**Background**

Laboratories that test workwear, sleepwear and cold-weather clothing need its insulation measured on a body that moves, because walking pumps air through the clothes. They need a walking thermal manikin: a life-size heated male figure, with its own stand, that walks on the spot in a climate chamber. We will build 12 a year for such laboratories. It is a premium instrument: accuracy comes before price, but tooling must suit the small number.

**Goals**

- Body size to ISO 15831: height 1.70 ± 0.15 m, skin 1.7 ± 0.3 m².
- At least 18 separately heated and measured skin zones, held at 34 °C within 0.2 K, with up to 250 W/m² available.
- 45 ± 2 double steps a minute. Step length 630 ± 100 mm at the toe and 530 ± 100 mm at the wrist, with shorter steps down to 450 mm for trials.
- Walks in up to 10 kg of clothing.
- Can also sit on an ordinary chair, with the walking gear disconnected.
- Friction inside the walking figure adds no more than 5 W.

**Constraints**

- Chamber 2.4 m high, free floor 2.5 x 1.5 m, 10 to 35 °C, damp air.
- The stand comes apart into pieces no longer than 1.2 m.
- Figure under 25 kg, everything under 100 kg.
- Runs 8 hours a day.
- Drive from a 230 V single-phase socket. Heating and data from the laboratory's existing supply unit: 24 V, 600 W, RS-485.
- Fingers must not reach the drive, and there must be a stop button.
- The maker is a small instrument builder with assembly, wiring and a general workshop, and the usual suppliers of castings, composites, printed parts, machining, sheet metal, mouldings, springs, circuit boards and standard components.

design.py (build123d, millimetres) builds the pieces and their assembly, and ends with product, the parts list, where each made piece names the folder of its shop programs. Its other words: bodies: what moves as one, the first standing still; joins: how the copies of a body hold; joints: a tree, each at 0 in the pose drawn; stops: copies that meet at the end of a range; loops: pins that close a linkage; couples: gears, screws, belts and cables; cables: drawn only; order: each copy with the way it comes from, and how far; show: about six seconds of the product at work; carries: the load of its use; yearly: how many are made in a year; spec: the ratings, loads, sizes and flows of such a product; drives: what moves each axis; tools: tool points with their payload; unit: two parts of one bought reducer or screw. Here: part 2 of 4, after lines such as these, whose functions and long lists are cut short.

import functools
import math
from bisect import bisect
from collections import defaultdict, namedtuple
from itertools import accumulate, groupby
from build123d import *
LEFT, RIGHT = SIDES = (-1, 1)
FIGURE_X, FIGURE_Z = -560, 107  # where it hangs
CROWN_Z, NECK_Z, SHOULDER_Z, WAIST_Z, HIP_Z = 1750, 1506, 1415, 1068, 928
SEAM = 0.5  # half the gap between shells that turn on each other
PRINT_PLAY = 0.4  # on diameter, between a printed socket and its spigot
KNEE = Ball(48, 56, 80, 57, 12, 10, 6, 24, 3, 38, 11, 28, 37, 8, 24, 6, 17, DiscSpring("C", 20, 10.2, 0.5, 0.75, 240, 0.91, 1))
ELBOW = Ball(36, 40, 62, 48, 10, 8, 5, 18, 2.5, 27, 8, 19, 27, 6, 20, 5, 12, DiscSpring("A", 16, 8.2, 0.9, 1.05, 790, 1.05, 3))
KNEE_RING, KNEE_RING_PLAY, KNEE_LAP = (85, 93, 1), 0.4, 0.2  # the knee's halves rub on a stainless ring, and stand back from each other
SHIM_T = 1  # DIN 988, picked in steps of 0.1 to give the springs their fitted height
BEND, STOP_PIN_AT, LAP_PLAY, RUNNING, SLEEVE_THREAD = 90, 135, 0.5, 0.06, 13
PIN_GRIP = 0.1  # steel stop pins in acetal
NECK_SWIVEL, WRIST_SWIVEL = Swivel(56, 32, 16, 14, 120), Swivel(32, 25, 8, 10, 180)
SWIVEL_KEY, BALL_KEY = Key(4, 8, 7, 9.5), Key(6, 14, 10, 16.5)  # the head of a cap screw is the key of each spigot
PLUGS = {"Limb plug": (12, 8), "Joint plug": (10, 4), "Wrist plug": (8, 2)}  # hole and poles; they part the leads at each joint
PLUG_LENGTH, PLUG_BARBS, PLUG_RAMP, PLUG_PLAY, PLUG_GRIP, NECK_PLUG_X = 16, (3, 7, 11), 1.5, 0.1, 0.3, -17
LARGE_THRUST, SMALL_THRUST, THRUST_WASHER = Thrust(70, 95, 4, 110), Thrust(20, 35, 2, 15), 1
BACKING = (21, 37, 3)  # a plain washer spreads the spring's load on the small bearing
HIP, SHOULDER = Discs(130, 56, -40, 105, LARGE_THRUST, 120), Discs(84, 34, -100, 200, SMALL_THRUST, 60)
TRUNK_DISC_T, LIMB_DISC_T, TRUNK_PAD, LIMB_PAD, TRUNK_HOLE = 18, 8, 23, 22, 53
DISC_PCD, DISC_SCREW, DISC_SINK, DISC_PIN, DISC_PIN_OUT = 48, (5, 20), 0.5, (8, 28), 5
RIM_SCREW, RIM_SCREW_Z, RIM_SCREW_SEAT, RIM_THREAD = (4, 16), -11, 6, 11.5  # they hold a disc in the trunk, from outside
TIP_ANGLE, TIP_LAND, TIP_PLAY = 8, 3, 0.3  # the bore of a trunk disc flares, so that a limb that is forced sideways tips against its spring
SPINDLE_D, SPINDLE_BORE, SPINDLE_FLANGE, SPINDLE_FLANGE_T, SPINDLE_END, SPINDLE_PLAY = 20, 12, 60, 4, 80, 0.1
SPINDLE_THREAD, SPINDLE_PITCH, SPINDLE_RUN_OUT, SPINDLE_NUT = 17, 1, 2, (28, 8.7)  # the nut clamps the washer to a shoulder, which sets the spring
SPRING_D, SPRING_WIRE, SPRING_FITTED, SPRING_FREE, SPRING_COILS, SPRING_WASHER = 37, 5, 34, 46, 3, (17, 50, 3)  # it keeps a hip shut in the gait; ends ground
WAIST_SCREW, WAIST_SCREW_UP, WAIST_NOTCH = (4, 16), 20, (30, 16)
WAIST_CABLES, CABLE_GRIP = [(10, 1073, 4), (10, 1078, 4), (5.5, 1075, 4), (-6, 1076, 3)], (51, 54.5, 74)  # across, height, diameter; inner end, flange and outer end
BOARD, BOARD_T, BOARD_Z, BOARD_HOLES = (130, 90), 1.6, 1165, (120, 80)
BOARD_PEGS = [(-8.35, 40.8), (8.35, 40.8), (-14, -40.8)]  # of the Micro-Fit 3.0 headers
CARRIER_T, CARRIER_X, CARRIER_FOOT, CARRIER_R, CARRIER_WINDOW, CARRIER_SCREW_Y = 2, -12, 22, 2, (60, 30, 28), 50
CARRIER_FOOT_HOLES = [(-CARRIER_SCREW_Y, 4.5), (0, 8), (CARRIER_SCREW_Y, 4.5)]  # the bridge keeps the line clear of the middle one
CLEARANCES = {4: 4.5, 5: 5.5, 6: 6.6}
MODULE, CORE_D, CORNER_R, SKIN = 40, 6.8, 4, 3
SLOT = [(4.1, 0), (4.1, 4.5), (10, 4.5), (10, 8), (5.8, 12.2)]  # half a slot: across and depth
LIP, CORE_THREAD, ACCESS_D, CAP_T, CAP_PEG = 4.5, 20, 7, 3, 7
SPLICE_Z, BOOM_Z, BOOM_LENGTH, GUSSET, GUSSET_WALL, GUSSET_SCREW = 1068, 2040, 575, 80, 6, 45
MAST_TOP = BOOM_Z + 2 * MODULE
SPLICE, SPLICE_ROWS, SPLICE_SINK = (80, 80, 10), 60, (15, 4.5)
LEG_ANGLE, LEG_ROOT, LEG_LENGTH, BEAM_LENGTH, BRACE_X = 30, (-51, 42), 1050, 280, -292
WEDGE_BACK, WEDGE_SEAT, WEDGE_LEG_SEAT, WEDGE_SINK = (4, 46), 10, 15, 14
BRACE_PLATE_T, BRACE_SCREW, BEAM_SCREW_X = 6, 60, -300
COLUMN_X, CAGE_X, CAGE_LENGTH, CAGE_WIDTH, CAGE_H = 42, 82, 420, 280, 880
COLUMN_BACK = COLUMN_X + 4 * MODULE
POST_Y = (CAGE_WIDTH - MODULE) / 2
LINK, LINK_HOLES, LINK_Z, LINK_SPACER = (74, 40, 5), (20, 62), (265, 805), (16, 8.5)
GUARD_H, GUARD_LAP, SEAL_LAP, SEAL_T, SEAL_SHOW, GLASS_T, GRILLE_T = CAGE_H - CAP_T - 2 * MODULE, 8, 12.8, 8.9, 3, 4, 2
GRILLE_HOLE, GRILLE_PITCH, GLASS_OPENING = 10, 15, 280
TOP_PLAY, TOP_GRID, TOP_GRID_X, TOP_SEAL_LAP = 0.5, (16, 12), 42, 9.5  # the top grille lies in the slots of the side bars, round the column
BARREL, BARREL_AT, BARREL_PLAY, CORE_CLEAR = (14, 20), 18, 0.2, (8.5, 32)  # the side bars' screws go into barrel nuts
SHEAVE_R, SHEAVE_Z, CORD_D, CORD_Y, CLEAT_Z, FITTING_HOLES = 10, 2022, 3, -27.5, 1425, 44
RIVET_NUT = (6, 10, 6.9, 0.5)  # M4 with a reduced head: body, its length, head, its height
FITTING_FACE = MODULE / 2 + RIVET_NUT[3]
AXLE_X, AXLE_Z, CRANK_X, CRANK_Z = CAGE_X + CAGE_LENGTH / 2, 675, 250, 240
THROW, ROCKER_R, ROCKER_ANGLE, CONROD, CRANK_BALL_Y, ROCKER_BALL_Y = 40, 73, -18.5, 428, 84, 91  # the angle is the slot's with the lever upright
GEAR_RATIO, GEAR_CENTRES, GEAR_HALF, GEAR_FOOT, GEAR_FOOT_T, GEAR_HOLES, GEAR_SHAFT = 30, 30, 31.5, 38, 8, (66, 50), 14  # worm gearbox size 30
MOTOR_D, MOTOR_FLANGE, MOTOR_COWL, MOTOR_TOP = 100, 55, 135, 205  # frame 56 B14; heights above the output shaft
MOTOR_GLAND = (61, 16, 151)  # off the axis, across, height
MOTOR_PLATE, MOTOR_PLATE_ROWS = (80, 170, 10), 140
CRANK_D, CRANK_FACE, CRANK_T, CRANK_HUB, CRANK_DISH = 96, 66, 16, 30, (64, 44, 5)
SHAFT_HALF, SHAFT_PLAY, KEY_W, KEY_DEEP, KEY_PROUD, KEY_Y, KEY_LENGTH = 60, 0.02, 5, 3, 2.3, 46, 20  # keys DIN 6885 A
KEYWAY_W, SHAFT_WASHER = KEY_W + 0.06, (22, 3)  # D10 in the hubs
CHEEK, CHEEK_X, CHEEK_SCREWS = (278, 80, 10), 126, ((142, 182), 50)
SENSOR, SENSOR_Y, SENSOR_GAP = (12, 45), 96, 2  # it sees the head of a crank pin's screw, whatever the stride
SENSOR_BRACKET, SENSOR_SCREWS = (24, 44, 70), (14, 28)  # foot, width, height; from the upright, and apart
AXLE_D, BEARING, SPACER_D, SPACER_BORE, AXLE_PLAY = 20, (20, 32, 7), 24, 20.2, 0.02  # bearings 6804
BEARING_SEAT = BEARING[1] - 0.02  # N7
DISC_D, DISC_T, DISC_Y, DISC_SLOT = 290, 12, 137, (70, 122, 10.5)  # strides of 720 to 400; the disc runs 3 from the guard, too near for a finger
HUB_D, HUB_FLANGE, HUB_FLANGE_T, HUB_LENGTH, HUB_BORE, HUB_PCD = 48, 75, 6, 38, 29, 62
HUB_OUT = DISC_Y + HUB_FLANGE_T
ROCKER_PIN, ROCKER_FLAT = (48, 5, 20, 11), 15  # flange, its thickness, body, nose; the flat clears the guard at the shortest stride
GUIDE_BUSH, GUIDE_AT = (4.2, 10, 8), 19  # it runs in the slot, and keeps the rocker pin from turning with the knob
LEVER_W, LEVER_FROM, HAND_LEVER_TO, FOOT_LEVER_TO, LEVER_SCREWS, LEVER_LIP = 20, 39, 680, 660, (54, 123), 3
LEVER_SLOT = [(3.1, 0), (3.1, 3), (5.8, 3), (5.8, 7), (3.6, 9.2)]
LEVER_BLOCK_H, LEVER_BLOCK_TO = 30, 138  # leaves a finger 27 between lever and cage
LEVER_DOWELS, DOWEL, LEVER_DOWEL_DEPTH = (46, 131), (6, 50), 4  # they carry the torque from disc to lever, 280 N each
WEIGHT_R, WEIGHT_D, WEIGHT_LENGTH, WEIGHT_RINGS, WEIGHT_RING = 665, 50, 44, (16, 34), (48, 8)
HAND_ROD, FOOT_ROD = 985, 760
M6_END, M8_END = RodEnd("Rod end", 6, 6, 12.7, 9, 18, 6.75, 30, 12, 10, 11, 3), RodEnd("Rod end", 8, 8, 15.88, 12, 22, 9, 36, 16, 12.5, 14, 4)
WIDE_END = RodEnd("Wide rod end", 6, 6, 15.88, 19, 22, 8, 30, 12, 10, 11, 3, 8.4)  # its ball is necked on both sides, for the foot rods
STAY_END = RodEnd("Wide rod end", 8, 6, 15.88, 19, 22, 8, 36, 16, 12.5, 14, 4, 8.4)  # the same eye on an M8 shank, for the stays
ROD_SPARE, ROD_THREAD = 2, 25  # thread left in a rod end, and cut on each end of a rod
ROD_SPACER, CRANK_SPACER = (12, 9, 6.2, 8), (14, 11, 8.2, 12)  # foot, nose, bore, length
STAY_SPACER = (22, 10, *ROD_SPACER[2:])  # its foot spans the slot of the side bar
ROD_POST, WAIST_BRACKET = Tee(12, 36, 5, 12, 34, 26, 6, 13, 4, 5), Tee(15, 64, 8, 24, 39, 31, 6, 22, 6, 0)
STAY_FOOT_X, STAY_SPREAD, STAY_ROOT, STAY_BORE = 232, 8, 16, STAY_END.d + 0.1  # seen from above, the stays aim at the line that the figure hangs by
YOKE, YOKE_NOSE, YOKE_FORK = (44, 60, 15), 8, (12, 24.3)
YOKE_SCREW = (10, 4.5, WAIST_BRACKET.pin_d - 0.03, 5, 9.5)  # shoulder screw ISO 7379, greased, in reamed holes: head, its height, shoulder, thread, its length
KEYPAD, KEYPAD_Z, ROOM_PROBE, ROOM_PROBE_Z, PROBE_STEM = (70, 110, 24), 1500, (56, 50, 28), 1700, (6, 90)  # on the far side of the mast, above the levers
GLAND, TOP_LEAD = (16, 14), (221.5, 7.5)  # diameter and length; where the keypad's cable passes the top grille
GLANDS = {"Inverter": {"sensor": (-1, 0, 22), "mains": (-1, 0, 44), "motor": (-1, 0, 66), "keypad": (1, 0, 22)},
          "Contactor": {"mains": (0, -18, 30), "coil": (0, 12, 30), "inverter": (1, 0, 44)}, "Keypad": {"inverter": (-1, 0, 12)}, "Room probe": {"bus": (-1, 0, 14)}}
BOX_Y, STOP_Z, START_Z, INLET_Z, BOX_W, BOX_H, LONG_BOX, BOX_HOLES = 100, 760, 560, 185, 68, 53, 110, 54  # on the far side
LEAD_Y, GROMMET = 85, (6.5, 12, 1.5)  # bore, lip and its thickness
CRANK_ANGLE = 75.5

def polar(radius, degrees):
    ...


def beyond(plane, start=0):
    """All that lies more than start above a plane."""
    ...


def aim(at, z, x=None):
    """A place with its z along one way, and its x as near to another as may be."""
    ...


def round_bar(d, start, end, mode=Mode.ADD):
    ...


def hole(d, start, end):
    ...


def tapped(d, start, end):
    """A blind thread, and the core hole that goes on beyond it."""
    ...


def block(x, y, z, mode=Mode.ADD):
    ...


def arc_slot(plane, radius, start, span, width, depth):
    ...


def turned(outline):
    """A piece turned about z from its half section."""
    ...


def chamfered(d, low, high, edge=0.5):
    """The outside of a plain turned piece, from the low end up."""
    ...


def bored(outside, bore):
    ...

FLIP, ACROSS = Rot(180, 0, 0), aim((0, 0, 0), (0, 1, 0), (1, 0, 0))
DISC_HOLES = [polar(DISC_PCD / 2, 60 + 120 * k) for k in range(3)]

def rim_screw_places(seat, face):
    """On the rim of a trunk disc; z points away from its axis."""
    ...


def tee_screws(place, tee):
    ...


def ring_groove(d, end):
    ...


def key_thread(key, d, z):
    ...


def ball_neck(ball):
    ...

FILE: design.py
def ball_half(ball):
    """The spigot points up, the lap is the plane y = 0, and the joint bends toward +x."""
    lap, half, end = Plane((0, 0, 0), (1, 0, 0), (0, 1, 0)), ball.spigot / 2, ball.length
    with BuildPart() as piece:
        with BuildSketch(Plane.XZ):
            with BuildLine():
                ThreePointArc((0, -ball.r), (ball.r, 0), (half, ball_neck(ball)))
                Polyline((half, ball_neck(ball)), *(ring_groove(ball.spigot, end) if ball is KNEE else ()), (half, end - 1), (half - 1, end), (0, end), (0, -ball.r))
            make_face()
        revolve(axis=Axis.Z, revolution_arc=360)
        block((-60, 60), (-KNEE_LAP * (ball is KNEE), 60), (-60, ball.r + LAP_PLAY), Mode.SUBTRACT)
        with BuildSketch(lap):  # ring channel for the leads
            Circle(ball.channel)
            Circle(ball.hub, mode=Mode.SUBTRACT)
        extrude(amount=-ball.bore / 2 - 1, mode=Mode.SUBTRACT)
        hole(ball.bore, ball.channel - 4, end)
        arc_slot(lap, ball.stop_r, STOP_PIN_AT - BEND, BEND, ball.pin + 0.4, ball.pin_out + 1)
        with Locations(lap.location):
            if ball is KNEE:
                hole(KNEE_RING[1] + KNEE_RING_PLAY, -KNEE_RING[2] / 2, 0)
            hole(ball.sleeve, -ball.r, 0)
            hole(ball.washer + 0.4, -ball.r, -ball.seat)
            with Locations((*polar(ball.stop_r, -STOP_PIN_AT), 0)):
                hole(ball.pin - PIN_GRIP, ball.pin_out - ball.pin_length, 0)
        key_thread(BALL_KEY, ball.spigot, ball.key_z)
    return piece.part


def make_knee_half():
    return ball_half(KNEE)


def make_elbow_half():
    return ball_half(ELBOW)


def make_knee_ring():
    return washer(*KNEE_RING)


def sleeve_half(ball):
    return ball.seat + SHIM_T + ball.spring.count * ball.spring.fitted


def pivot_sleeve(ball):
    length = 2 * sleeve_half(ball)
    with BuildPart() as sleeve:
        add(turned(bored(chamfered(ball.sleeve - RUNNING, 0, length, 0.3), 0)))
        tapped(ball.screw, 0, SLEEVE_THREAD)
        tapped(ball.screw, length, length - SLEEVE_THREAD)
    return sleeve.part


def make_knee_sleeve():
    return pivot_sleeve(KNEE)


def make_elbow_sleeve():
    return pivot_sleeve(ELBOW)


def make_knee_washer():
    return turned(bored(chamfered(KNEE.washer, 0, KNEE.washer_t), KNEE.screw + 0.3))


def make_elbow_washer():
    return turned(bored(chamfered(ELBOW.washer, 0, ELBOW.washer_t), ELBOW.screw + 0.3))


def spigot(swivel):
    """Fixed below, turning above."""
    outside = chamfered(swivel.d, -swivel.half, swivel.half, 1)
    with BuildPart() as piece:
        add(turned(bored([*outside[:2], *ring_groove(swivel.d, swivel.half), *outside[2:]], swivel.bore)))
        for way in SIDES:
            key_thread(SWIVEL_KEY, swivel.d, way * swivel.key_z)
    return piece.part


def make_neck_spigot():
    """The line passes its bore."""
    with BuildPart() as piece:
        add(spigot(NECK_SWIVEL))
        with Locations((NECK_PLUG_X, 0, 0)):
            hole(PLUGS["Joint plug"][0], -NECK_SWIVEL.half, NECK_SWIVEL.half)
    return piece.part


def make_wrist_spigot():
    return spigot(WRIST_SWIVEL)


def thrust_height(bearing):
    return bearing.cage + 2 * THRUST_WASHER


def bearing_recess(face):
    """Inner diameter, outer diameter and depth; the small bearing lies round the spindle."""
    return (face.bearing.bore - PRINT_PLAY) * (face.bearing.bore > SPINDLE_D), face.bearing.d + PRINT_PLAY, thrust_height(face.bearing) - SEAM


def tip_bore(face):
    """Diameter and height, from the back of a trunk disc up to its running face."""
    inner, _, depth = bearing_recess(face)
    bore, land = SPINDLE_D + TIP_PLAY, TIP_LAND + (0 if inner else depth)
    return [(bore + 2 * (TRUNK_DISC_T - land) * math.tan(math.radians(TIP_ANGLE)), -TRUNK_DISC_T), (bore, -land), (bore, 0)]


def trunk_disc(face):
    inner, outer, depth = bearing_recess(face)
    with BuildPart() as disc:
        add(turned([*chamfered(face.d, -TRUNK_DISC_T, 0), *[(d / 2, z) for d, z in tip_bore(face)[::-1]]]))
        with BuildSketch() as recess:
            Circle(outer / 2)
            if inner:
                Circle(inner / 2, mode=Mode.SUBTRACT)
        extrude(recess.sketch, amount=-depth, mode=Mode.SUBTRACT)
        arc_slot(Plane.XY, face.stop_r, (face.low - face.high) / 2, face.high - face.low, DISC_PIN[0] + 0.4, DISC_PIN_OUT + 1)
        with Locations(*rim_screw_places(Pos(0, 0, SEAM), face)):
            tapped(RIM_SCREW[0], 0, -RIM_THREAD)
    return disc.part


def limb_disc(face):
    with BuildPart() as disc:
        add(turned(bored(chamfered(face.d, 0, LIMB_DISC_T), SPINDLE_D + SPINDLE_PLAY)))
        with Locations(*[Pos(*at, 0) * FLIP for at in DISC_HOLES]):
            hole(DISC_SCREW[0] + 0.5, -LIMB_DISC_T, 0)
            mouth = 1.12 * DISC_SCREW[0] + DISC_SINK
            Cone(0, mouth, mouth, align=(Align.CENTER, Align.CENTER, Align.MAX), mode=Mode.SUBTRACT)
        with Locations((face.stop_r, 0, 0)):
            hole(DISC_PIN[0] - PIN_GRIP, 0, LIMB_DISC_T)
    return disc.part


def make_pelvis_disc():
    return trunk_disc(HIP)


def make_chest_disc():
    return trunk_disc(SHOULDER)


def make_thigh_disc():
    return limb_disc(HIP)


def make_arm_disc():
    return limb_disc(SHOULDER)


SPRING_SEAT = SEAM + TRUNK_DISC_T + thrust_height(SMALL_THRUST) + BACKING[2]
SPINDLE_SHOULDER = SPRING_SEAT + SPRING_FITTED
SPINDLE_OUTLINE = [*chamfered(SPINDLE_THREAD, -SPINDLE_END, 0, SPINDLE_PITCH)[:2], (SPINDLE_THREAD / 2, -SPINDLE_SHOULDER), *chamfered(SPINDLE_D, -SPINDLE_SHOULDER, 0, 0.3)[:2],
                   (SPINDLE_D / 2, LIMB_DISC_T), *chamfered(SPINDLE_FLANGE, LIMB_DISC_T, LIMB_DISC_T + SPINDLE_FLANGE_T)]


def make_spindle():
    with BuildPart() as spindle:
        add(turned(bored(SPINDLE_OUTLINE, SPINDLE_BORE)))
        with Locations(*DISC_HOLES):
            hole(DISC_SCREW[0] + 0.5, 0, LIMB_PAD)
    return spindle.part


def make_relief_spring():
    return washer(SPRING_D - 2 * SPRING_WIRE, SPRING_D, SPRING_FITTED)


# ---- Electronics in the trunk
BOARD_POINTS = [(a * BOARD_HOLES[0] / 2, b * BOARD_HOLES[1] / 2) for a in SIDES for b in SIDES]
CARRIER_H = BOARD_Z + BOARD[1] / 2 - WAIST_Z


def make_zone_board():
    with BuildPart() as board:
        with BuildSketch():
            Rectangle(*BOARD)
            with Locations(*BOARD_POINTS):
                Circle(1.6, mode=Mode.SUBTRACT)
            with Locations(*BOARD_PEGS):
                Circle(1.5, mode=Mode.SUBTRACT)
        extrude(amount=BOARD_T)
    return board.part


def angle_sheet(foot, width, height):
    """The upright's front face is x = 0, and the foot's underside z = 0."""
    with BuildSketch(Plane.XZ) as section:
        Polygon((0, 0), (foot, 0), (foot, CARRIER_T), (CARRIER_T, CARRIER_T), (CARRIER_T, height), (0, height), align=None)
        fillet(section.vertices().sort_by_distance((CARRIER_T, CARRIER_T, 0))[0], CARRIER_R)
        fillet(section.vertices().sort_by_distance((0, 0, 0))[0], CARRIER_R + CARRIER_T)
    extrude(section.sketch, amount=width / 2, both=True)


def make_carrier():
    with BuildPart() as carrier:
        angle_sheet(CARRIER_FOOT, BOARD[0], CARRIER_H)
        with BuildSketch(Plane.YZ):
            with Locations((0, CARRIER_WINDOW[2])):
                RectangleRounded(*CARRIER_WINDOW[:2], 5)
            with Locations(*[(y, z + BOARD_Z - WAIST_Z) for y, z in BOARD_POINTS]):
                Circle(1.6)
        extrude(amount=CARRIER_T, mode=Mode.SUBTRACT)
        for y, d in CARRIER_FOOT_HOLES:
            with Locations((-CARRIER_X, y, 0)):
                hole(d, 0, CARRIER_T)
    return carrier.part


def connector(socket_sizes):
    with BuildPart() as piece:
        w, depth, h = socket_sizes[1]
        block((-w / 2, w / 2), (-depth / 2, depth / 2), (0, h))
        block((-2, 2), (-4, 4), (h, h + 1.5))
    return piece.part


# ---- Profiles of the stand
Bar = namedtuple("Bar", "modules length tapped cross mitre", defaults=((), (), 0))  # cross holes: start, way, diameter, depth
SIDE_BAR = CAGE_LENGTH - 2 * MODULE
BARREL_ZS = BARREL_AT, SIDE_BAR - BARREL_AT
BARREL_HOLES = [*[((0, MODULE / 2, z), (0, -1, 0), BARREL[0] + BARREL_PLAY, (MODULE + BARREL[1]) / 2) for z in BARREL_ZS],
                ((0, 0, 0), (0, 0, 1), *CORE_CLEAR), ((0, 0, SIDE_BAR), (0, 0, -1), *CORE_CLEAR)]
CORNER_HOLES = [((MODULE / 2 * (k == 0), MODULE / 2 * (k == 1), z), (-(k == 0), -(k == 1), 0), ACCESS_D, MODULE) for k in (0, 1) for z in (MODULE / 2, CAGE_H - CAP_T - MODULE / 2)]
LEG_WAY = Vector(-polar(1, LEG_ANGLE)[0], polar(1, LEG_ANGLE)[1], 0)
BRACE_WAY = Vector(LEG_WAY.Y, -LEG_WAY.X, 0)
BRACE_LENGTH = (Vector(*LEG_ROOT, 0) - Vector(BRACE_X, MODULE / 2, 0)).dot(BRACE_WAY)
BRACE_ALONG = (Vector(BRACE_X, MODULE / 2, 0) - Vector(*LEG_ROOT, 0)).dot(LEG_WAY)
FITTING_ZS = [z + way * FITTING_HOLES / 2 for z in (CLEAT_Z, SHEAVE_Z) for way in SIDES]
BARS = {"Lower mast": Bar((1, 2), SPLICE_Z, (), [((0, MODULE, z), (0, -1, 0), ACCESS_D, 2 * MODULE) for z in (MODULE / 2, 1.5 * MODULE)]),
        "Upper mast": Bar((1, 2), MAST_TOP - SPLICE_Z, (), [*[((0, MODULE, BOOM_Z - SPLICE_Z + z), (0, -1, 0), ACCESS_D, 2 * MODULE) for z in (MODULE / 2, 1.5 * MODULE)],
                                                           *[((MODULE / 2, 0, z - SPLICE_Z), (-1, 0, 0), RIVET_NUT[0], 8) for z in FITTING_ZS]]),
        "Boom": Bar((1, 2), BOOM_LENGTH, (0,)), "Beam": Bar((1, 2), BEAM_LENGTH, (0,)),
        "Floor leg": Bar((1, 2), LEG_LENGTH, (0,), [((MODULE / 2, way * MODULE / 2, BRACE_ALONG), (-1, 0, 0), ACCESS_D, MODULE) for way in SIDES]),
        "Brace": Bar((1, 2), BRACE_LENGTH, (0,), (), LEG_ANGLE), "Column": Bar((2, 4), CAGE_H - CAP_T), "Post": Bar((1, 1), CAGE_H - CAP_T, (), CORNER_HOLES),
        "Side bar": Bar((1, 1), SIDE_BAR, (), BARREL_HOLES), "Rear bar": Bar((1, 1), CAGE_WIDTH - 2 * MODULE, (0, 1)),
        "Front bar": Bar((1, 1), POST_Y - 1.5 * MODULE, (), [((0, 0, 0), (0, 0, 1), 8.5, POST_Y - 1.5 * MODULE)])}


def cores(modules):
    nx, ny = modules
    return [((i - (nx - 1) / 2) * MODULE, (j - (ny - 1) / 2) * MODULE) for i in range(nx) for j in range(ny)]


def slot_outline(half):
    return [(u, -depth) for u, depth in half] + [(-u, -depth) for u, depth in half[::-1]]


@functools.cache
def profile(modules):
    w, h = (n * MODULE for n in modules)
    with BuildSketch() as section:
        RectangleRounded(w, h, CORNER_R)
        mouths = [Pos(x, y) * Rot(0, 0, turn) * Pos(0, MODULE / 2) for x, y in cores(modules) for turn in (0, 90, 180, 270)]
        with Locations(*[m for m in mouths if max(abs(m.position.X) - w / 2, abs(m.position.Y) - h / 2) > -1]):
            Polygon(*slot_outline(SLOT)[::-1], align=None, mode=Mode.SUBTRACT)
        with Locations(*cores(modules)):
            Circle(CORE_D / 2, mode=Mode.SUBTRACT)
        with GridLocations(w - 10, h - 10, 2, 2):
            Rectangle(5.5, 5.5, mode=Mode.SUBTRACT)
        if modules[1] > 1:
            with GridLocations(0, MODULE, 1, modules[1] - 1):
                Rectangle(w - 2 * SKIN, 15, mode=Mode.SUBTRACT)
                Rectangle(w - 28, 27, mode=Mode.SUBTRACT)
        if modules[0] > 1:
            Rectangle(15, h - 2 * SKIN, mode=Mode.SUBTRACT)
            Rectangle(27, h - 28, mode=Mode.SUBTRACT)
    return section.sketch


def bar(name):
    """Along z from 0; a mitre is at the far end."""
    modules, length, ends, cross, mitre = BARS[name]
    with BuildPart() as piece:
        extrude(profile(modules), amount=length + (MODULE if mitre else 0))
        if mitre:
            add(beyond(Plane(Pos(0, 0, length) * Rot(0, -mitre, 0))), mode=Mode.SUBTRACT)
        for end in ends:
            with Locations(*cores(modules)):
                hole(8, end * length, abs(end * length - CORE_THREAD))
        for start, way, d, depth in cross:
            with Locations(aim(start, way)):
                hole(d, 0, depth)
    return piece.part


def make_lower_mast():
    return bar("Lower mast")


def make_upper_mast():
    return bar("Upper mast")


def make_boom():
    return bar("Boom")


def make_beam():
    return bar("Beam")


def make_floor_leg():
    return bar("Floor leg")


def make_brace():
    return bar("Brace")


def make_column():
    return bar("Column")


def make_post():
    return bar("Post")


def make_side_bar():
    return bar("Side bar")


def make_rear_bar():
    return bar("Rear bar")


def make_front_bar():
    return bar("Front bar")


def end_cap(modules):
    with BuildPart() as cap:
        with BuildSketch():
            RectangleRounded(modules[0] * MODULE, modules[1] * MODULE, CORNER_R)
        extrude(amount=CAP_T)
        chamfer(cap.edges().group_by(Axis.Z)[-1], 0.8)
        with Locations(*cores(modules)):
            round_bar(CAP_PEG, -10, 0)
    return cap.part


# ---- Plates and guards
def plate(size, holes, corner=4):
    """Centred, from z = 0 up. Holes: x, y, diameter."""
    with BuildPart() as piece:
        with BuildSketch():
            RectangleRounded(size[0], size[1], corner)
            for x, y, d in holes:
                with Locations((x, y)):
                    Circle(d / 2, mode=Mode.SUBTRACT)
        extrude(amount=size[2])
    return piece.part


SPLICE_SCREWS = [(a * MODULE / 2, b * SPLICE_ROWS / 2) for a in SIDES for b in SIDES]
SPLICE_HOLES = [*[(*at, 9) for at in SPLICE_SCREWS], *[(k * MODULE / 2, 0, 8) for k in (-1, 0, 1)]]
LINK_X = sum(LINK_HOLES) / 2
LINK_PLATE_HOLES = [(x - LINK_X, 0, 9) for x in LINK_HOLES]
MOTOR_PLATE_SCREWS = [(a * MODULE / 2, b * MOTOR_PLATE_ROWS / 2) for a in SIDES for b in SIDES]
GEAR_SCREWS = [(a * GEAR_HOLES[0] / 2, b * GEAR_HOLES[1] / 2) for a in SIDES for b in SIDES]
CHEEK_MIDDLE = CHEEK_X + CHEEK[0] / 2
CHEEK_POINTS = [(x - CHEEK_MIDDLE, way * CHEEK_SCREWS[1] / 2) for x in CHEEK_SCREWS[0] for way in SIDES]
BRACE_POINTS = [(BEAM_SCREW_X, 0), *[(BRACE_X + BRACE_WAY.X * BRACE_SCREW, side * (MODULE / 2 + BRACE_WAY.Y * BRACE_SCREW)) for side in SIDES]]
BRACE_PLATE_R = 17


def make_splice_plate():
    with BuildPart() as splice:
        add(plate(SPLICE, SPLICE_HOLES))
        with Locations(*SPLICE_SCREWS):
            hole(SPLICE_SINK[0], SPLICE[2] - SPLICE_SINK[1], SPLICE[2])
    return splice.part


def make_link_plate():
    return plate(LINK, LINK_PLATE_HOLES)


def make_link_spacer():
    return turned(bored(chamfered(LINK_SPACER[0], 0, MODULE / 2), LINK_SPACER[1]))


def make_motor_plate():
    return plate(MOTOR_PLATE, [*[(*at, 9) for at in MOTOR_PLATE_SCREWS], *[(*at, 6) for at in GEAR_SCREWS]])


def make_cheek():
    return plate(CHEEK, [*[(*at, 9) for at in CHEEK_POINTS], (AXLE_X - CHEEK_MIDDLE, 0, AXLE_D)], 10)


SENSOR_POINTS = [(SENSOR_SCREWS[0], way * SENSOR_SCREWS[1] / 2) for way in SIDES]


def make_sensor_bracket():
    with BuildPart() as bracket:
        angle_sheet(*SENSOR_BRACKET)
        with Locations(*SENSOR_POINTS):
            hole(5.5, 0, CARRIER_T)
        with Locations(aim((0, 0, SENSOR_Y - MODULE), (1, 0, 0))):
            hole(SENSOR[0] + 0.5, 0, CARRIER_T)
    return bracket.part


def make_brace_plate():
    with BuildPart() as piece:
        with BuildSketch():
            Polygon(*[BRACE_POINTS[k] for k in (0, 1, 2)], align=None)
            offset(amount=BRACE_PLATE_R)
            with Locations(*BRACE_POINTS):
                Circle(4.5, mode=Mode.SUBTRACT)
        extrude(amount=BRACE_PLATE_T)
    return piece.part


LEG_START = Vector(*LEG_ROOT, 0) + BRACE_WAY * MODULE / 2


def wedge_outline():
    outer = Vector(*LEG_ROOT, 0) + BRACE_WAY * MODULE
    with BuildSketch() as outline:
        with BuildLine():
            Polyline((outer.X, outer.Y), LEG_ROOT, (-MODULE, MODULE / 2), (WEDGE_BACK[0], MODULE / 2), WEDGE_BACK)
            RadiusArc(WEDGE_BACK, (outer.X, outer.Y), -MODULE)
        make_face()
    return outline.sketch


def make_wedge():
    """Turns a floor leg out from the mast; z = 0 is half its height."""
    with BuildPart() as wedge:
        extrude(wedge_outline(), amount=MODULE, both=True)
        with Locations(aim((-MODULE / 2, MODULE / 2, 0), (0, 1, 0))):
            hole(9, 0, 70)
            hole(WEDGE_SINK, WEDGE_SEAT, 70)
        with Locations(*[aim(LEG_START + Vector(0, 0, way * MODULE / 2), -LEG_WAY) for way in SIDES]):
            hole(9, 0, 70)
            hole(WEDGE_SINK, WEDGE_LEG_SEAT, 70)
    return wedge.part


def make_wedge_cap():
    with BuildPart() as cap:
        extrude(wedge_outline(), amount=CAP_T / 2, both=True)
    return cap.part


GUARDS = {"side": (BARS["Side bar"].length, GLASS_T), "rear": (BARS["Rear bar"].length, GRILLE_T), "front": (BARS["Front bar"].length, GRILLE_T)}
GUARD_Z = CAP_T + MODULE + GUARD_H / 2
TOP = SIDE_BAR - 2 * TOP_PLAY, GUARDS["rear"][0] + 2 * GUARD_LAP
TOP_NOTCH = COLUMN_BACK - CAGE_X - MODULE, 2 * (MODULE + TOP_PLAY)  # depth and width


def guard_size(name):
    return GUARDS[name][0] + 2 * GUARD_LAP, GUARD_H + 2 * GUARD_LAP


def grid(width, height):
    """How many square holes an opening takes, across and up."""
    return int((width - 10) // GRILLE_PITCH), int((height - 10) // GRILLE_PITCH)


def grille(size, counts, grid_x=0):
    square = Wire.make_rect(GRILLE_HOLE, GRILLE_HOLE)
    openings = [square.moved(Pos(grid_x, 0) * at) for at in GridLocations(GRILLE_PITCH, GRILLE_PITCH, *counts)]
    with BuildPart() as sheet:
        extrude(Face(Wire.make_rect(*size), openings), amount=GRILLE_T, dir=(0, 0, 1))
    return sheet.part


def make_rear_grille():
    return grille(guard_size("rear"), grid(GUARDS["rear"][0], GUARD_H))


def make_front_grille():
    return grille(guard_size("front"), grid(GUARDS["front"][0], GUARD_H))


def make_top_grille():
    with BuildPart() as sheet:
        add(grille(TOP, TOP_GRID, TOP_GRID_X))
        block((-TOP[0] / 2, TOP_NOTCH[0] - TOP[0] / 2), (-TOP_NOTCH[1] / 2, TOP_NOTCH[1] / 2), (0, GRILLE_T), Mode.SUBTRACT)
    return sheet.part


def make_side_guard():
    """Clear; the drive disc closes its opening."""
    return plate((*guard_size("side"), GLASS_T), [(0, AXLE_Z - GUARD_Z, GLASS_OPENING)])


def guard_seal(name):
    width, t = GUARDS[name]
    with BuildPart() as seal:
        Box(width + 2 * SEAL_LAP, GUARD_H + 2 * SEAL_LAP, SEAL_T)
        Box(*guard_size(name), t, mode=Mode.SUBTRACT)
        Box(width - 2 * SEAL_SHOW, GUARD_H - 2 * SEAL_SHOW, MODULE, mode=Mode.SUBTRACT)
    return seal.part


def top_seal():
    """It lies along x; y = 0 is the face of the bar."""
    with BuildPart() as seal:
        block((-SIDE_BAR / 2, SIDE_BAR / 2), (-SEAL_SHOW, TOP_SEAL_LAP), (-SEAL_T / 2, SEAL_T / 2))
        block((-SIDE_BAR / 2, SIDE_BAR / 2), (-SEAL_SHOW, GUARD_LAP), (-GRILLE_T / 2, GRILLE_T / 2), Mode.SUBTRACT)
    return seal.part


# ---- Drive
KEYS = [(-KEY_Y, 1), (0, 1), (KEY_Y, -1)]  # along the shaft, and on which side of it
CRANK_OUTLINE = [*chamfered(CRANK_HUB, GEAR_HALF, CRANK_FACE)[:2], (CRANK_HUB / 2, CRANK_FACE - CRANK_T), *chamfered(CRANK_D, CRANK_FACE - CRANK_T, CRANK_FACE, 1)]
DISH_FLOOR = CRANK_FACE - CRANK_DISH[2]
HUB_OUTLINE = [*chamfered(HUB_D - 0.1, -HUB_LENGTH, 0)[:2], (HUB_D / 2 - 0.05, -HUB_FLANGE_T), *chamfered(HUB_FLANGE, -HUB_FLANGE_T, 0)]
HUB_HOLES = [polar(HUB_PCD / 2, 120 * k) for k in range(3)]
DISC_BOLTS = [*HUB_HOLES, *[(way * r, 0) for r in LEVER_SCREWS for way in SIDES]]
DISC_DOWELS = [(way * r, 0) for r in LEVER_DOWELS for way in SIDES]
SLOT_ANGLE = ROCKER_ANGLE - 90  # in the disc, whose x runs up the lever

ROCKER_LENGTH = DISC_Y - DISC_T - ROCKER_BALL_Y - M8_END.width / 2
ROCKER_OUTLINE = [(ROCKER_PIN[3] / 2, -ROCKER_LENGTH), (ROCKER_PIN[3] / 2, 2 - ROCKER_LENGTH), (ROCKER_PIN[2] / 2, 7 - ROCKER_LENGTH), (ROCKER_PIN[2] / 2, -ROCKER_PIN[1]),
                  *chamfered(ROCKER_PIN[0], -ROCKER_PIN[1], 0)]
ROCKER_THREADS = (13, 10)  # M10 for the knob, M8 for the rod end
AXLE_HALF, END_THREAD, SHAFT_THREAD = HUB_OUT - 0.5, 18, 12
SPACERS = {"middle": 2 * MODULE, "outer": HUB_OUT - HUB_LENGTH - MODULE - CHEEK[2], "hub": HUB_LENGTH - 2 * BEARING[2]}
WEIGHT_GROOVE, WEIGHT_THREAD = 6, 18


def make_crank_shaft():
    with BuildPart() as shaft:
        add(turned(bored(chamfered(GEAR_SHAFT - SHAFT_PLAY, -SHAFT_HALF, SHAFT_HALF), 0)))
        for z, way in KEYS:
            with BuildSketch(Plane((way * (GEAR_SHAFT / 2 - KEY_DEEP), 0, z), (0, 0, 1), (way, 0, 0))):
                SlotOverall(KEY_LENGTH, KEY_W)
            extrude(amount=KEY_W, mode=Mode.SUBTRACT)
        for way in SIDES:
            tapped(6, way * SHAFT_HALF, way * (SHAFT_HALF - SHAFT_THREAD))
    return shaft.part


def make_crank_wheel():
    """Its z is the distance from the middle of the gearbox; key and pin lie toward +x."""
    with BuildPart() as wheel:
        add(turned([(GEAR_SHAFT / 2, GEAR_HALF), *CRANK_OUTLINE, (CRANK_DISH[0] / 2, CRANK_FACE), (CRANK_DISH[1] / 2, DISH_FLOOR), (GEAR_SHAFT / 2, DISH_FLOOR)]))
        block((0, GEAR_SHAFT / 2 + KEY_PROUD), (-KEYWAY_W / 2, KEYWAY_W / 2), (0, CRANK_FACE), Mode.SUBTRACT)
        with Locations((THROW, 0, 0)):
            hole(8, 0, CRANK_FACE)
    return wheel.part


def make_shaft_washer():
    return turned(bored(chamfered(SHAFT_WASHER[0], 0, SHAFT_WASHER[1]), 6.4))


def spacer_outline(sizes):
    foot, nose, _, length = sizes
    return [(foot / 2 - 0.3, 0), (foot / 2, 0.3), (foot / 2, length - 5), (nose / 2, length - 2), (nose / 2, length)]


def make_crank_spacer():
    return turned(bored(spacer_outline(CRANK_SPACER), CRANK_SPACER[2]))


def make_rod_spacer():
    return turned(bored(spacer_outline(ROD_SPACER), ROD_SPACER[2]))


def make_stay_spacer():
    return turned(bored(spacer_outline(STAY_SPACER), STAY_SPACER[2]))


def make_rocker_pin():
    with BuildPart() as pin:
        add(turned(bored(ROCKER_OUTLINE, 6.8)))
        tapped(10, 0, -ROCKER_THREADS[0])
        hole(8, -ROCKER_LENGTH, ROCKER_THREADS[1] - ROCKER_LENGTH)
        block((ROCKER_FLAT, ROCKER_PIN[0]), (-ROCKER_PIN[0], ROCKER_PIN[0]), (-ROCKER_LENGTH, 0), Mode.SUBTRACT)
        with Locations((-GUIDE_AT, 0, 0)):
            hole(4, -ROCKER_PIN[1], 0)
    return pin.part


def make_guide_bush():
    return turned(bored(chamfered(GUIDE_BUSH[1], 0, GUIDE_BUSH[2]), GUIDE_BUSH[0]))


def make_axle():
    with BuildPart() as axle:
        add(turned(bored(chamfered(AXLE_D - AXLE_PLAY, -AXLE_HALF, AXLE_HALF, 1), 0)))
        for way in SIDES:
            tapped(8, way * AXLE_HALF, way * (AXLE_HALF - END_THREAD))
    return axle.part


def axle_spacer(name):
    return turned(bored(chamfered(SPACER_D, 0, SPACERS[name], 0.3), SPACER_BORE))


def make_middle_spacer():
    return axle_spacer("middle")


def make_outer_spacer():
    return axle_spacer("outer")


def make_hub_spacer():
    return axle_spacer("hub")


def make_hub():
    with BuildPart() as hub:
        add(turned(bored(HUB_OUTLINE, HUB_BORE)))
        hole(BEARING_SEAT, -BEARING[2], 0)
        hole(BEARING_SEAT, -HUB_LENGTH, BEARING[2] - HUB_LENGTH)
        with Locations(*HUB_HOLES):
            hole(5.5, -HUB_FLANGE_T, 0)
    return hub.part


def make_disc():
    """The same on both sides; the slot sets the stride."""
    with BuildPart() as disc:
        with BuildSketch():
            Circle(DISC_D / 2)
            Circle(HUB_D / 2, mode=Mode.SUBTRACT)
            with Locations(*DISC_BOLTS):
                Circle(2.75, mode=Mode.SUBTRACT)
            with Locations(*DISC_DOWELS):
                Circle(DOWEL[0] / 2, mode=Mode.SUBTRACT)
            with Locations(polar((DISC_SLOT[0] - GUIDE_AT + DISC_SLOT[1]) / 2, SLOT_ANGLE)):
                SlotCenterToCenter(DISC_SLOT[1] - DISC_SLOT[0] + GUIDE_AT, DISC_SLOT[2], rotation=SLOT_ANGLE, mode=Mode.SUBTRACT)
        extrude(amount=DISC_T)
    return disc.part


def lever_profile():
    """The slot opens toward +y."""
    with BuildSketch() as section:
        RectangleRounded(LEVER_W, LEVER_W, 2)
        with Locations((0, LEVER_W / 2)):
            Polygon(*slot_outline(LEVER_SLOT)[::-1], align=None, mode=Mode.SUBTRACT)
        with Locations((0, -4.5)):
            Rectangle(15, 6, mode=Mode.SUBTRACT)
    return section.sketch


def lever_end(upper):
    return HAND_LEVER_TO if upper else FOOT_LEVER_TO


def lever_holes(upper):
    return [*[(r, 5.5) for r in LEVER_SCREWS], *([(WEIGHT_R, 6.6)] if upper else [])]


def lever(upper):
    with BuildPart() as piece:
        extrude(lever_profile().moved(Pos(0, 0, LEVER_FROM)), amount=lever_end(upper) - LEVER_FROM)
        for r, d in lever_holes(upper):
            with Locations(aim((0, 0, r), (0, 1, 0))):
                hole(d, -LEVER_W, LEVER_W)
        with Locations(*[aim((0, -LEVER_W / 2, r), (0, 1, 0)) for r in LEVER_DOWELS]):
            hole(DOWEL[0], 0, LEVER_DOWEL_DEPTH)
    return piece.part


def make_lever_block():
    with BuildPart() as piece:
        block((-LEVER_W / 2, LEVER_W / 2), (-LEVER_BLOCK_H / 2, LEVER_BLOCK_H / 2), (LEVER_FROM, LEVER_BLOCK_TO))
        with Locations(*[aim((0, 0, r), (0, 1, 0)) for r in LEVER_SCREWS]):
            hole(5.5, -LEVER_BLOCK_H, LEVER_BLOCK_H)
        with Locations(*[aim((0, 0, r), (0, 1, 0)) for r in LEVER_DOWELS]):
            hole(DOWEL[0], -LEVER_BLOCK_H, LEVER_BLOCK_H)
    return piece.part


def make_hand_lever():
    return lever(True)


def make_foot_lever():
    return lever(False)


def make_weight():
    with BuildPart() as weight:
        add(turned(bored(chamfered(WEIGHT_D, 0, WEIGHT_LENGTH, 1), 0)))
        for z in WEIGHT_RINGS:
            with Locations((0, 0, z - WEIGHT_GROOVE / 2)):
                add(washer(WEIGHT_RING[0], WEIGHT_D + 2, WEIGHT_GROOVE), mode=Mode.SUBTRACT)
        tapped(6, 0, WEIGHT_THREAD)
    return weight.part


def tee_pin(tee):
    """Where the cross hole leaves the stem; z points out."""
    return Rot(0, tee.lean, 0) * aim((tee.stem / 2, 0, tee.pin), (1, 0, 0))


def tee_outline(tee):
    """The foot lies along x, and the stem rises along y."""
    with BuildSketch() as outline:
        Rectangle(tee.foot, tee.foot_t, align=(Align.CENTER, Align.MIN))
        with Locations(Rot(0, 0, -tee.lean) * Pos(0, 1)):
            RectangleRounded(tee.stem, tee.length - 1, 2, align=(Align.CENTER, Align.MIN))
        fillet([corner for corner in outline.vertices() if abs(corner.Y - tee.foot_t) < 0.01], 1)
    return outline.sketch


def tee_bracket(tee):
    with BuildPart() as piece:
        extrude(Plane.XZ * tee_outline(tee), amount=tee.t / 2, both=True)
        with Locations(tee_pin(tee)):
            hole(tee.pin_d, -tee.stem, 0)
        with Locations(*tee_screws(Location(), tee)):
            hole(CLEARANCES[tee.screw_d], 0, tee.foot_t)
    return piece.part


def make_rod_post():
    return tee_bracket(ROD_POST)


def make_waist_bracket():
    return tee_bracket(WAIST_BRACKET)


def stay_root(side):
    """Where a stay starts in the yoke; z runs along the stay."""
    along, across = polar(1, STAY_SPREAD)
    return aim((STAY_ROOT, side * (POST_Y - (STAY_REACH - STAY_ROOT) * across / along), 0), (along, side * across, 0))


def yoke_outline():
    """About its bolt, which runs along y."""
    with BuildSketch() as outline:
        with Locations((YOKE[0] / 2 - YOKE_NOSE, 0)):
            RectangleRounded(*YOKE[:2], 2)
        with Locations((YOKE_FORK[0], 0)):
            RectangleRounded(YOKE[0], YOKE_FORK[1], 1, align=(Align.MAX, Align.CENTER), mode=Mode.SUBTRACT)
    return outline.sketch


def make_stay_yoke():
    with BuildPart() as yoke:
        extrude(yoke_outline(), amount=YOKE[2] / 2, both=True)
        with Locations(ACROSS):
            hole(WAIST_BRACKET.pin_d, -YOKE[1], YOKE[1])
        with Locations(*map(stay_root, SIDES)):
            hole(STAY_BORE, 0, YOKE[0])
    return yoke.part


def rod_length(centres, end, ends=2):
    return centres - ends * (end.reach - end.thread + ROD_SPARE)


def rod(centres, end, ends=2):
    half = rod_length(centres, end, ends) / 2
    return turned(bored(chamfered(end.d, -half, half), 0))


def make_hand_rod():
    return rod(HAND_ROD, M6_END)


def make_foot_rod():
    return rod(FOOT_ROD, WIDE_END)


def make_connecting_rod():
    return rod(CONROD, M8_END)


def make_stay():
    """One end is plain, and bonded into the yoke."""
    return rod(STAY, STAY_END, 1)


# ---- Bought parts
CAP_HEADS, BUTTON_HEADS = {4: 7, 5: 8.5, 6: 10, 8: 13}, {3: (5.7, 1.65), 4: (7.6, 2.2), 5: (9.5, 2.75), 6: (10.5, 3.3), 8: (14, 4.4)}
HEX_KEYS = {3: 2, 4: 2.5, 5: 3, 6: 4, 8: 5}


def screw(head, d, length):
    with BuildPart() as piece:
        add(turned([(0, -length), (d / 2 - 0.4, -length), (d / 2, 0.4 - length), *head]))
        with BuildSketch(Plane.XY.offset(head[-1][1])):
            RegularPolygon(HEX_KEYS[d] / 2, 6, major_radius=False)
        extrude(amount=-0.4 * d, mode=Mode.SUBTRACT)
    return piece.part


def cap_screw(d, length):
    r = CAP_HEADS[d] / 2
    return screw([(d / 2, 0), (r, 0), (r, 0.9 * d), (r - 0.1 * d, d), (0, d)], d, length)


def button_screw(d, length):
    r, h = BUTTON_HEADS[d][0] / 2, BUTTON_HEADS[d][1]
    return screw([(d / 2, 0), (r, 0), (r, 0.15 * h), (0.8 * r, 0.6 * h), (0.45 * r, h), (0, h)], d, length)


def sunk_screw(d, length):
    return screw([(d / 2, -0.62 * d), (1.12 * d, 0), (0, 0)], d, length)


def shoulder_screw(length):
    head, height, shoulder, d, thread_length = YOKE_SCREW
    return screw([(d / 2, -length), (shoulder / 2, -length), (shoulder / 2, 0), *chamfered(head, 0, height, 0.3), (0, height)], d, length + thread_length)


def washer(bore, outside, t):
    with BuildPart() as piece:
        round_bar(outside, 0, t)
        hole(bore, 0, t)
    return piece.part


def nut(d, flats, t):
    with BuildPart() as piece:
        with BuildSketch():
            RegularPolygon(flats / 2, 6, major_radius=False)
            Circle(d / 2, mode=Mode.SUBTRACT)
        extrude(amount=t)
    return piece.part


def pin(d, length, start=0):
    return turned(bored(chamfered(d, start, start + length, 0.1 * d), 0))


def insert(d, length):
    return turned(bored([(d / 2 + 0.5, -length), (d / 2 + 0.5, 0)], d))


def o_ring(bore, cord):
    with BuildPart() as ring:
        Torus((bore + cord) / 2, cord / 2)
    return ring.part


def standoff(length):
    with BuildPart() as piece:
        add(turned(bored(chamfered(6.5, 0, length, 0.44), 0)))
        add(nut(1, 5.5, length), rotation=(0, 0, 30), mode=Mode.INTERSECT)
        round_bar(2.35, -1, length - 6)
        hole(3, length - 6, length)
        add(turned([(0, -6), (1.2, -6), (1.5, -5.7), (1.5, -0.75), (0, -0.75)]))
    return piece.part


def slot_nut(d, length=22, width=13.5, t=6.4, edge=4, rib=(7.8, 1.2), end=8, ball=(3.5, 1.3)):
    """It bears on the lips at z = 0; the slot runs along x."""
    with BuildPart() as piece:
        with BuildSketch(Plane.YZ.offset(-end)):
            half = [(rib[0] / 2, rib[1]), (rib[0] / 2, 0), (width / 2, 0), (width / 2, -edge), (width / 2 - t + edge, -t)]
            Polygon(*[(-u, v) for u, v in half], *half[::-1], align=None)
        extrude(amount=length, dir=(1, 0, 0))
        with Locations((length - end - ball[0] / 2 - 0.6, 0, ball[0] / 2 - t - ball[1])):
            Sphere(ball[0] / 2)
        hole(d, -2 * t, t)
    return piece.part


def rod_end_eye(end):
    """The bore runs along y, and the shank points down."""
    with BuildPart() as eye:
        Cylinder(end.eye / 2, end.eye_w, rotation=(90, 0, 0))
        fillet(eye.edges().filter_by(GeomType.CIRCLE), 0.15 * end.eye_w)
        round_bar(end.neck, -end.reach, -(end.ball + end.eye) / 4)
        with Locations((0, 0, -end.reach)):
            add(nut(end.d, end.flats, 5))
        hole(end.d, -end.reach, end.thread - end.reach)
        with Locations(*[aim((0, way * end.eye_w / 2, 0), (0, way, 0)) for way in SIDES]):
            hole(0.7 * end.ball + 0.3 * end.eye, -0.05 * end.eye_w, 0.05 * end.eye_w)
        Sphere(end.ball / 2 + 0.03, mode=Mode.SUBTRACT)
    return eye.part


def rod_end_ball(end):
    with BuildPart() as ball:
        Sphere(end.ball / 2)
        Box(end.eye, end.width, end.eye, mode=Mode.INTERSECT)
        if end.collar:
            Cylinder(end.collar / 2, end.width, rotation=(90, 0, 0))
        Cylinder(end.bore / 2, end.eye, rotation=(90, 0, 0), mode=Mode.SUBTRACT)
    return ball.part


def disc_spring(spring):
    """At its fitted height."""
    return turned([(spring.d / 2, 0), (spring.d / 2, spring.t), (spring.bore / 2, spring.fitted), (spring.bore / 2, spring.fitted - spring.t)])


def lock_nut():
    d, height = SPINDLE_NUT
    with BuildPart() as piece:
        add(turned(bored(chamfered(d, 0, height, 1), SPINDLE_THREAD)))
        with PolarLocations(d / 2, 4):
            block((-2, 2), (-2, 2), (0, height), Mode.SUBTRACT)
    return piece.part


def nylon_nut(d, flats, t, height):
    with BuildPart() as piece:
        add(nut(d, flats, t))
        add(turned(bored([(0.47 * flats, t), (0.4 * flats, height)], d)))
    return piece.part


def barrel_nut():
    """Its slotted end is z = 0; the thread runs along x."""
    d, length = BARREL
    with BuildPart() as piece:
        add(turned(bored(chamfered(d, -length, 0), 0)))
        with Locations(Pos(0, 0, -length / 2) * Rot(0, 90, 0)):
            hole(8, -d, d)
        block((-d, d), (-0.75, 0.75), (-1.5, 0), Mode.SUBTRACT)
    return piece.part


def thrust_cage(bearing):
    """With the washer that stands still."""
    return washer(bearing.bore + 0.1, bearing.d, bearing.cage + THRUST_WASHER)


def thrust_washer(bearing):
    return washer(bearing.bore + 0.1, bearing.d, THRUST_WASHER)


def rivet_nut():
    """The collar that it throws behind the wall is left off."""
    d, length, head, height = RIVET_NUT
    return turned([(2, -length), (d / 2, -length), (d / 2, 0), (head / 2, 0), (head / 2, height), (2.35, height), (2.35, 4.5 - length), (2, 4.5 - length)])


def barbed_plug(name):
    """Its mouth is z = 0."""
    r, barb = (PLUGS[name][0] - PLUG_PLAY) / 2, (PLUGS[name][0] + PLUG_GRIP) / 2
    barbs = [at for z in PLUG_BARBS for at in ((r, z), (barb, z + PLUG_RAMP), (barb, z + PLUG_RAMP + 0.5), (r, z + PLUG_RAMP + 0.5))]
    return turned(bored([(x, z - PLUG_LENGTH) for x, z in [(r, 0), *barbs, (r, PLUG_LENGTH)]], 0))


def cable_grip():
    with BuildPart() as grip:
        block(CABLE_GRIP[::2], (-WAIST_NOTCH[0] / 2, WAIST_NOTCH[0] / 2), (0, WAIST_NOTCH[1]))
        block(CABLE_GRIP[:2], (-WAIST_NOTCH[0] / 2 - 4, WAIST_NOTCH[0] / 2 + 4), (0, WAIST_NOTCH[1]))
        for y, z, d in WAIST_CABLES:
            with Locations(aim((0, y, z - WAIST_Z), (1, 0, 0))):
                hole(d, *CABLE_GRIP[::2])
    return grip.part


def grommet():
    bore, lip, t = GROMMET
    with BuildPart() as piece:
        Box(GRILLE_HOLE, GRILLE_HOLE, GRILLE_T)
        with Locations(*[(0, 0, way * (GRILLE_T + t) / 2) for way in SIDES]):
            Box(lip, lip, t)
        hole(bore, -GRILLE_T - t, GRILLE_T + t)
    return piece.part


def make_key():
    with BuildPart() as key:
        with BuildSketch():
            SlotOverall(KEY_LENGTH, KEY_W)
        extrude(amount=KEY_W)
    return key.part


def make_star_knob():
    with BuildPart() as knob:
        with BuildSketch(Plane.XY.offset(17)) as star:
            Circle(25)
            with PolarLocations(25, 5):
                Circle(11, mode=Mode.SUBTRACT)
            fillet(star.vertices(), 2.5)
        extrude(amount=14)
        chamfer(knob.edges().group_by(Axis.Z)[-1], 1.5)
        round_bar(18, 0, 17)
        round_bar(10, -25, 0)
    return knob.part


def make_gearbox_case():
    """About its output shaft, which runs along y; the worm stands upright behind it."""
    with BuildPart() as case:
        block((GEAR_FOOT_T - GEAR_FOOT, 64), (-26, 26), (-36, 44))
        fillet(case.edges().filter_by(Axis.Y).group_by(Axis.X)[-1], 12)
        block((-GEAR_FOOT, GEAR_FOOT_T - GEAR_FOOT), (-MODULE, MODULE), (-36, 36))
        with Locations(ACROSS):
            round_bar(52, 4 - GEAR_HALF, GEAR_HALF - 4)
        with Locations((GEAR_CENTRES, 0, 0)):
            round_bar(46, 40, MOTOR_FLANGE)
            round_bar(80, MOTOR_FLANGE - 7, MOTOR_FLANGE)
            hole(18, -18, MOTOR_FLANGE)
            hole(9.1, -28, 0)
        with Locations(ACROSS):
            hole(54, -9.2, 9.2)
            hole(25.1, -GEAR_HALF, GEAR_HALF)
        with Locations(*[aim((-GEAR_FOOT, y, z), (1, 0, 0)) for y, z in GEAR_SCREWS]):
            hole(6.5, 0, GEAR_FOOT_T)
    return case.part


def make_worm_wheel():
    with BuildPart() as wheel:
        round_bar(25, -GEAR_HALF, GEAR_HALF)
        round_bar(2 * GEAR_CENTRES - 15, -9, 9)
        hole(GEAR_SHAFT, -GEAR_HALF, GEAR_HALF)
        block((0, GEAR_SHAFT / 2 + KEY_PROUD), (-KEYWAY_W / 2, KEYWAY_W / 2), (-GEAR_HALF, GEAR_HALF), Mode.SUBTRACT)
    return wheel.part


def make_motor_housing():
    with BuildPart() as housing:
        with BuildSketch(Plane.XY.offset(MOTOR_FLANGE + 18)):
            Circle(MOTOR_D / 2 - 7)
            with PolarLocations(MOTOR_D / 2 - 5, 36):
                Rectangle(8, 2.5)
        extrude(amount=MOTOR_COWL - MOTOR_FLANGE - 18)
        round_bar(80, MOTOR_FLANGE, MOTOR_FLANGE + 18)
        round_bar(MOTOR_D - 10, MOTOR_COWL, MOTOR_TOP - 30)
        round_bar(MOTOR_D - 2, MOTOR_COWL, MOTOR_COWL + 6)
        block((-30, 30), (40, 72), (MOTOR_FLANGE + 20, MOTOR_COWL - 2))  # terminal box, and its gland
        with Locations((0, MOTOR_GLAND[0], 0)):
            round_bar(MOTOR_GLAND[1], MOTOR_COWL - 2, MOTOR_GLAND[2])
        hole(9.1, MOTOR_FLANGE, MOTOR_TOP)
        hole(45, MOTOR_FLANGE + 29.8, MOTOR_TOP - 49.8)
    return housing.part


def make_motor_cowl():
    with BuildPart() as cowl:
        round_bar(MOTOR_D, MOTOR_COWL, MOTOR_TOP)
        chamfer(cowl.edges().group_by(Axis.Z)[-1], 10)
        hole(MOTOR_D - 2, MOTOR_COWL, MOTOR_TOP - 11)
        hole(MOTOR_D - 24, MOTOR_COWL, MOTOR_TOP - 1)
        with PolarLocations(21, 10):
            block((-9, 9), (-3, 3), (MOTOR_COWL, MOTOR_TOP), Mode.SUBTRACT)
    return cowl.part


def make_motor_rotor():
    with BuildPart() as rotor:
        round_bar(9, -27, MOTOR_TOP - 14)
        round_bar(14, -15, 15)  # worm
        round_bar(44, MOTOR_FLANGE + 30, MOTOR_TOP - 50)
        with PolarLocations(0, 6):  # fan
            block((0, 40), (-1, 1), (MOTOR_TOP - 27, MOTOR_TOP - 14))
    return rotor.part


def make_gusset():
    """Its corner is the origin; one face runs toward -x, the other down."""
    with BuildPart() as gusset:
        with BuildSketch(Plane.XZ):
            Polygon((0, 0), (-GUSSET, 0), (-GUSSET, -3), (-3, -GUSSET), (0, -GUSSET), align=None)
        extrude(amount=MODULE / 2 - 1, both=True)
        block((-GUSSET, -GUSSET_WALL), (4 - MODULE / 2, MODULE / 2 - 4), (-GUSSET, -GUSSET_WALL), Mode.SUBTRACT)
        with Locations(aim((-GUSSET_SCREW, 0, 0), (0, 0, -1)), aim((0, 0, -GUSSET_SCREW), (-1, 0, 0))):
            hole(9, 0, GUSSET_WALL)
    return gusset.part


def make_gusset_cover():
    with BuildPart() as cover:
        with BuildSketch(Plane.XZ):
            Polygon((-GUSSET, -3), (-GUSSET - 2, -5), (-5, -GUSSET - 2), (-3, -GUSSET), align=None)
        extrude(amount=MODULE / 2 - 1, both=True)
    return cover.part


def fitting_base(screw_d):
    with BuildSketch() as base:
        SlotCenterToCenter(FITTING_HOLES, 14)
        with GridLocations(FITTING_HOLES, 0, 2, 1):
            Circle(screw_d / 2 + 0.25, mode=Mode.SUBTRACT)
    extrude(base.sketch, amount=2)


def sheave():
    round_bar(2 * SHEAVE_R - CORD_D - 0.2, -3, 3)
    for way in SIDES:
        round_bar(2 * SHEAVE_R + 6, way * 3, way * 5)


def make_upright_block():
    with BuildPart() as pulley:
        fitting_base(5)
        for way in SIDES:
            block((-8, 8), (way * 3, way * 5), (2, BOOM_Z - SHEAVE_Z))
        with Locations(aim((0, 0, BOOM_Z - SHEAVE_Z), (0, 1, 0))):
            sheave()
    return pulley.part


def make_cheek_block():
    with BuildPart() as pulley:
        fitting_base(4)
        with Locations((0, 0, -CORD_Y - FITTING_FACE)):
            sheave()
    return pulley.part


def make_cleat():
    with BuildPart() as cleat:
        fitting_base(4)
        block((-14, 14), (2, 18), (0, 13))
        fillet(cleat.edges().filter_by(Axis.Z).filter_by(lambda edge: edge.length > 12), 4)
        with Locations(aim((0, SHEAVE_R, -CORD_Y - FITTING_FACE), (1, 0, 0))):
            hole(CORD_D + 0.2, -15, 15)
    return cleat.part


def gland_place(name, lead):
    """The mouth of a cable gland on a housed unit; z points out."""
    (w, h, _), (way, up, out) = DEVICES[name][1], GLANDS[name][lead]
    return aim((way * h / 2, 0, out), (way, 0, 0)) * Pos(0, 0, GLAND[1]) if way else aim((up, -w / 2 - GLAND[1], out), (0, -1, 0))


def device(name):
    """A sealed unit with a lid, cable glands, and a back plate with holes at two corners for two slots of a profile."""
    w, h, depth = size = DEVICES[name][1]
    with BuildPart() as unit:
        block((-h / 2, h / 2), (-w / 2, w / 2), (0, depth))
        chamfer(unit.edges().group_by(Axis.Z)[-1], 3)
        with BuildSketch(Plane.XY.offset(0.8 * depth)):
            Rectangle(h, w)
            Rectangle(h - 1, w - 1, mode=Mode.SUBTRACT)
        extrude(amount=0.6, mode=Mode.SUBTRACT)
        block((-h / 2 - 14, h / 2 + 14), (-w / 2 - 2, w / 2 + 2), (0, 2))
        with Locations(*device_holes(size)):
            hole(5.5, 0, 2)
        with Locations(*[gland_place(name, lead) for lead in GLANDS[name]]):
            round_bar(GLAND[0], -GLAND[1] - 1, 0)
    return unit.part


def make_keypad():
    """Display; dial for the speed; keys to run, stop and jog."""
    depth = KEYPAD[2]
    with BuildPart() as keypad:
        add(device("Keypad"))
        block((20, 44), (-26, 26), (depth - 0.6, depth), Mode.SUBTRACT)
        with Locations((-4, 0, depth)):
            round_bar(22, 0, 8)
        with Locations((-36, 0, depth)), GridLocations(0, 19, 1, 3):
            Box(12, 14, 3)
    return keypad.part


def make_room_probe():
    with BuildPart() as probe:
        add(device("Room probe"))
        round_bar(PROBE_STEM[0], ROOM_PROBE[2], ROOM_PROBE[2] + PROBE_STEM[1])
    return probe.part


def device_holes(size):
    return [(way * (size[1] / 2 + 7), way * MODULE / 2) for way in SIDES]


BOX_POINTS = [(way * BOX_HOLES / 2, POST_Y - BOX_Y) for way in SIDES]


def switch_box(length):
    with BuildPart() as box:
        with BuildSketch():
            RectangleRounded(length, BOX_W, 6)
        extrude(amount=BOX_H)
        chamfer(box.edges().group_by(Axis.Z)[-1], 2)
        with Locations(*BOX_POINTS):
            hole(5.5, 0, 2)
            hole(10.5, 2, BOX_H)
    return box.part


def make_stop_button():
    return turned([(0, 0), (15, 0), (15, 11), (11, 11), (11, 20), (20, 20), (20, 33), (15, 39), (0, 39)])


def make_start_box():
    with BuildPart() as box:
        add(switch_box(LONG_BOX))
        with Locations((25, -8, BOX_H), (-25, -8, BOX_H)):
            round_bar(24, 0, 12)
    return box.part


def make_inlet_box():
    with BuildPart() as box:
        add(switch_box(LONG_BOX))
        block((-32, -12), (-20, 4), (BOX_H - 16, BOX_H), Mode.SUBTRACT)  # IEC 60320 C14
        block((4, 24), (-15, 0), (BOX_H, BOX_H + 5))
    return box.part


def make_ring_terminal():
    with BuildPart() as terminal:
        add(washer(5.3, 10, 1))
        block((4, 16), (-2, 2), (0, 1))
        block((10, 20), (-2.5, 2.5), (0, 5))
    return terminal.part


def make_supply_plug():
    with BuildPart() as plug:
        block((0, 70), (-22, 22), (0, 36))
        fillet(plug.edges().filter_by(Axis.X), 6)
    return plug.part


FIGURE = Pos(FIGURE_X, 0, FIGURE_Z)
NAMES = {LEFT: "left", RIGHT: "right"}
Limb = namedtuple("Limb", "upper ball lower pin")


def point(place, *at):
    return (place * Pos(*at)).position


def heading(place, way=(0, 0, 1)):
    return point(place, *way) - place.position


def apart(a, b):
    return (a.position - b.position).length


def outward(side):
    """Turns a place that faces left to face that side."""
    return Location() if side == LEFT else FLIP


def in_side_view(x, z, degrees):
    """A place on the middle plane that faces left, with its x at an angle."""
    across, up = polar(1, degrees)
    return aim((x, 0, z), (0, -1, 0), (across, 0, up))


def rod_ball(seat, end):
    return seat * Pos(0, 0, ROD_SPACER[3] + end.width / 2)


def crank_wheel(side):
    return in_side_view(CRANK_X, CRANK_Z, CRANK_ANGLE + 90 * (1 + side)) * outward(side)


def rocker(side, angle):
    return in_side_view(AXLE_X, AXLE_Z, 90 + angle) * Rot(0, 0, SLOT_ANGLE) * Pos(ROCKER_R, 0) * outward(side)
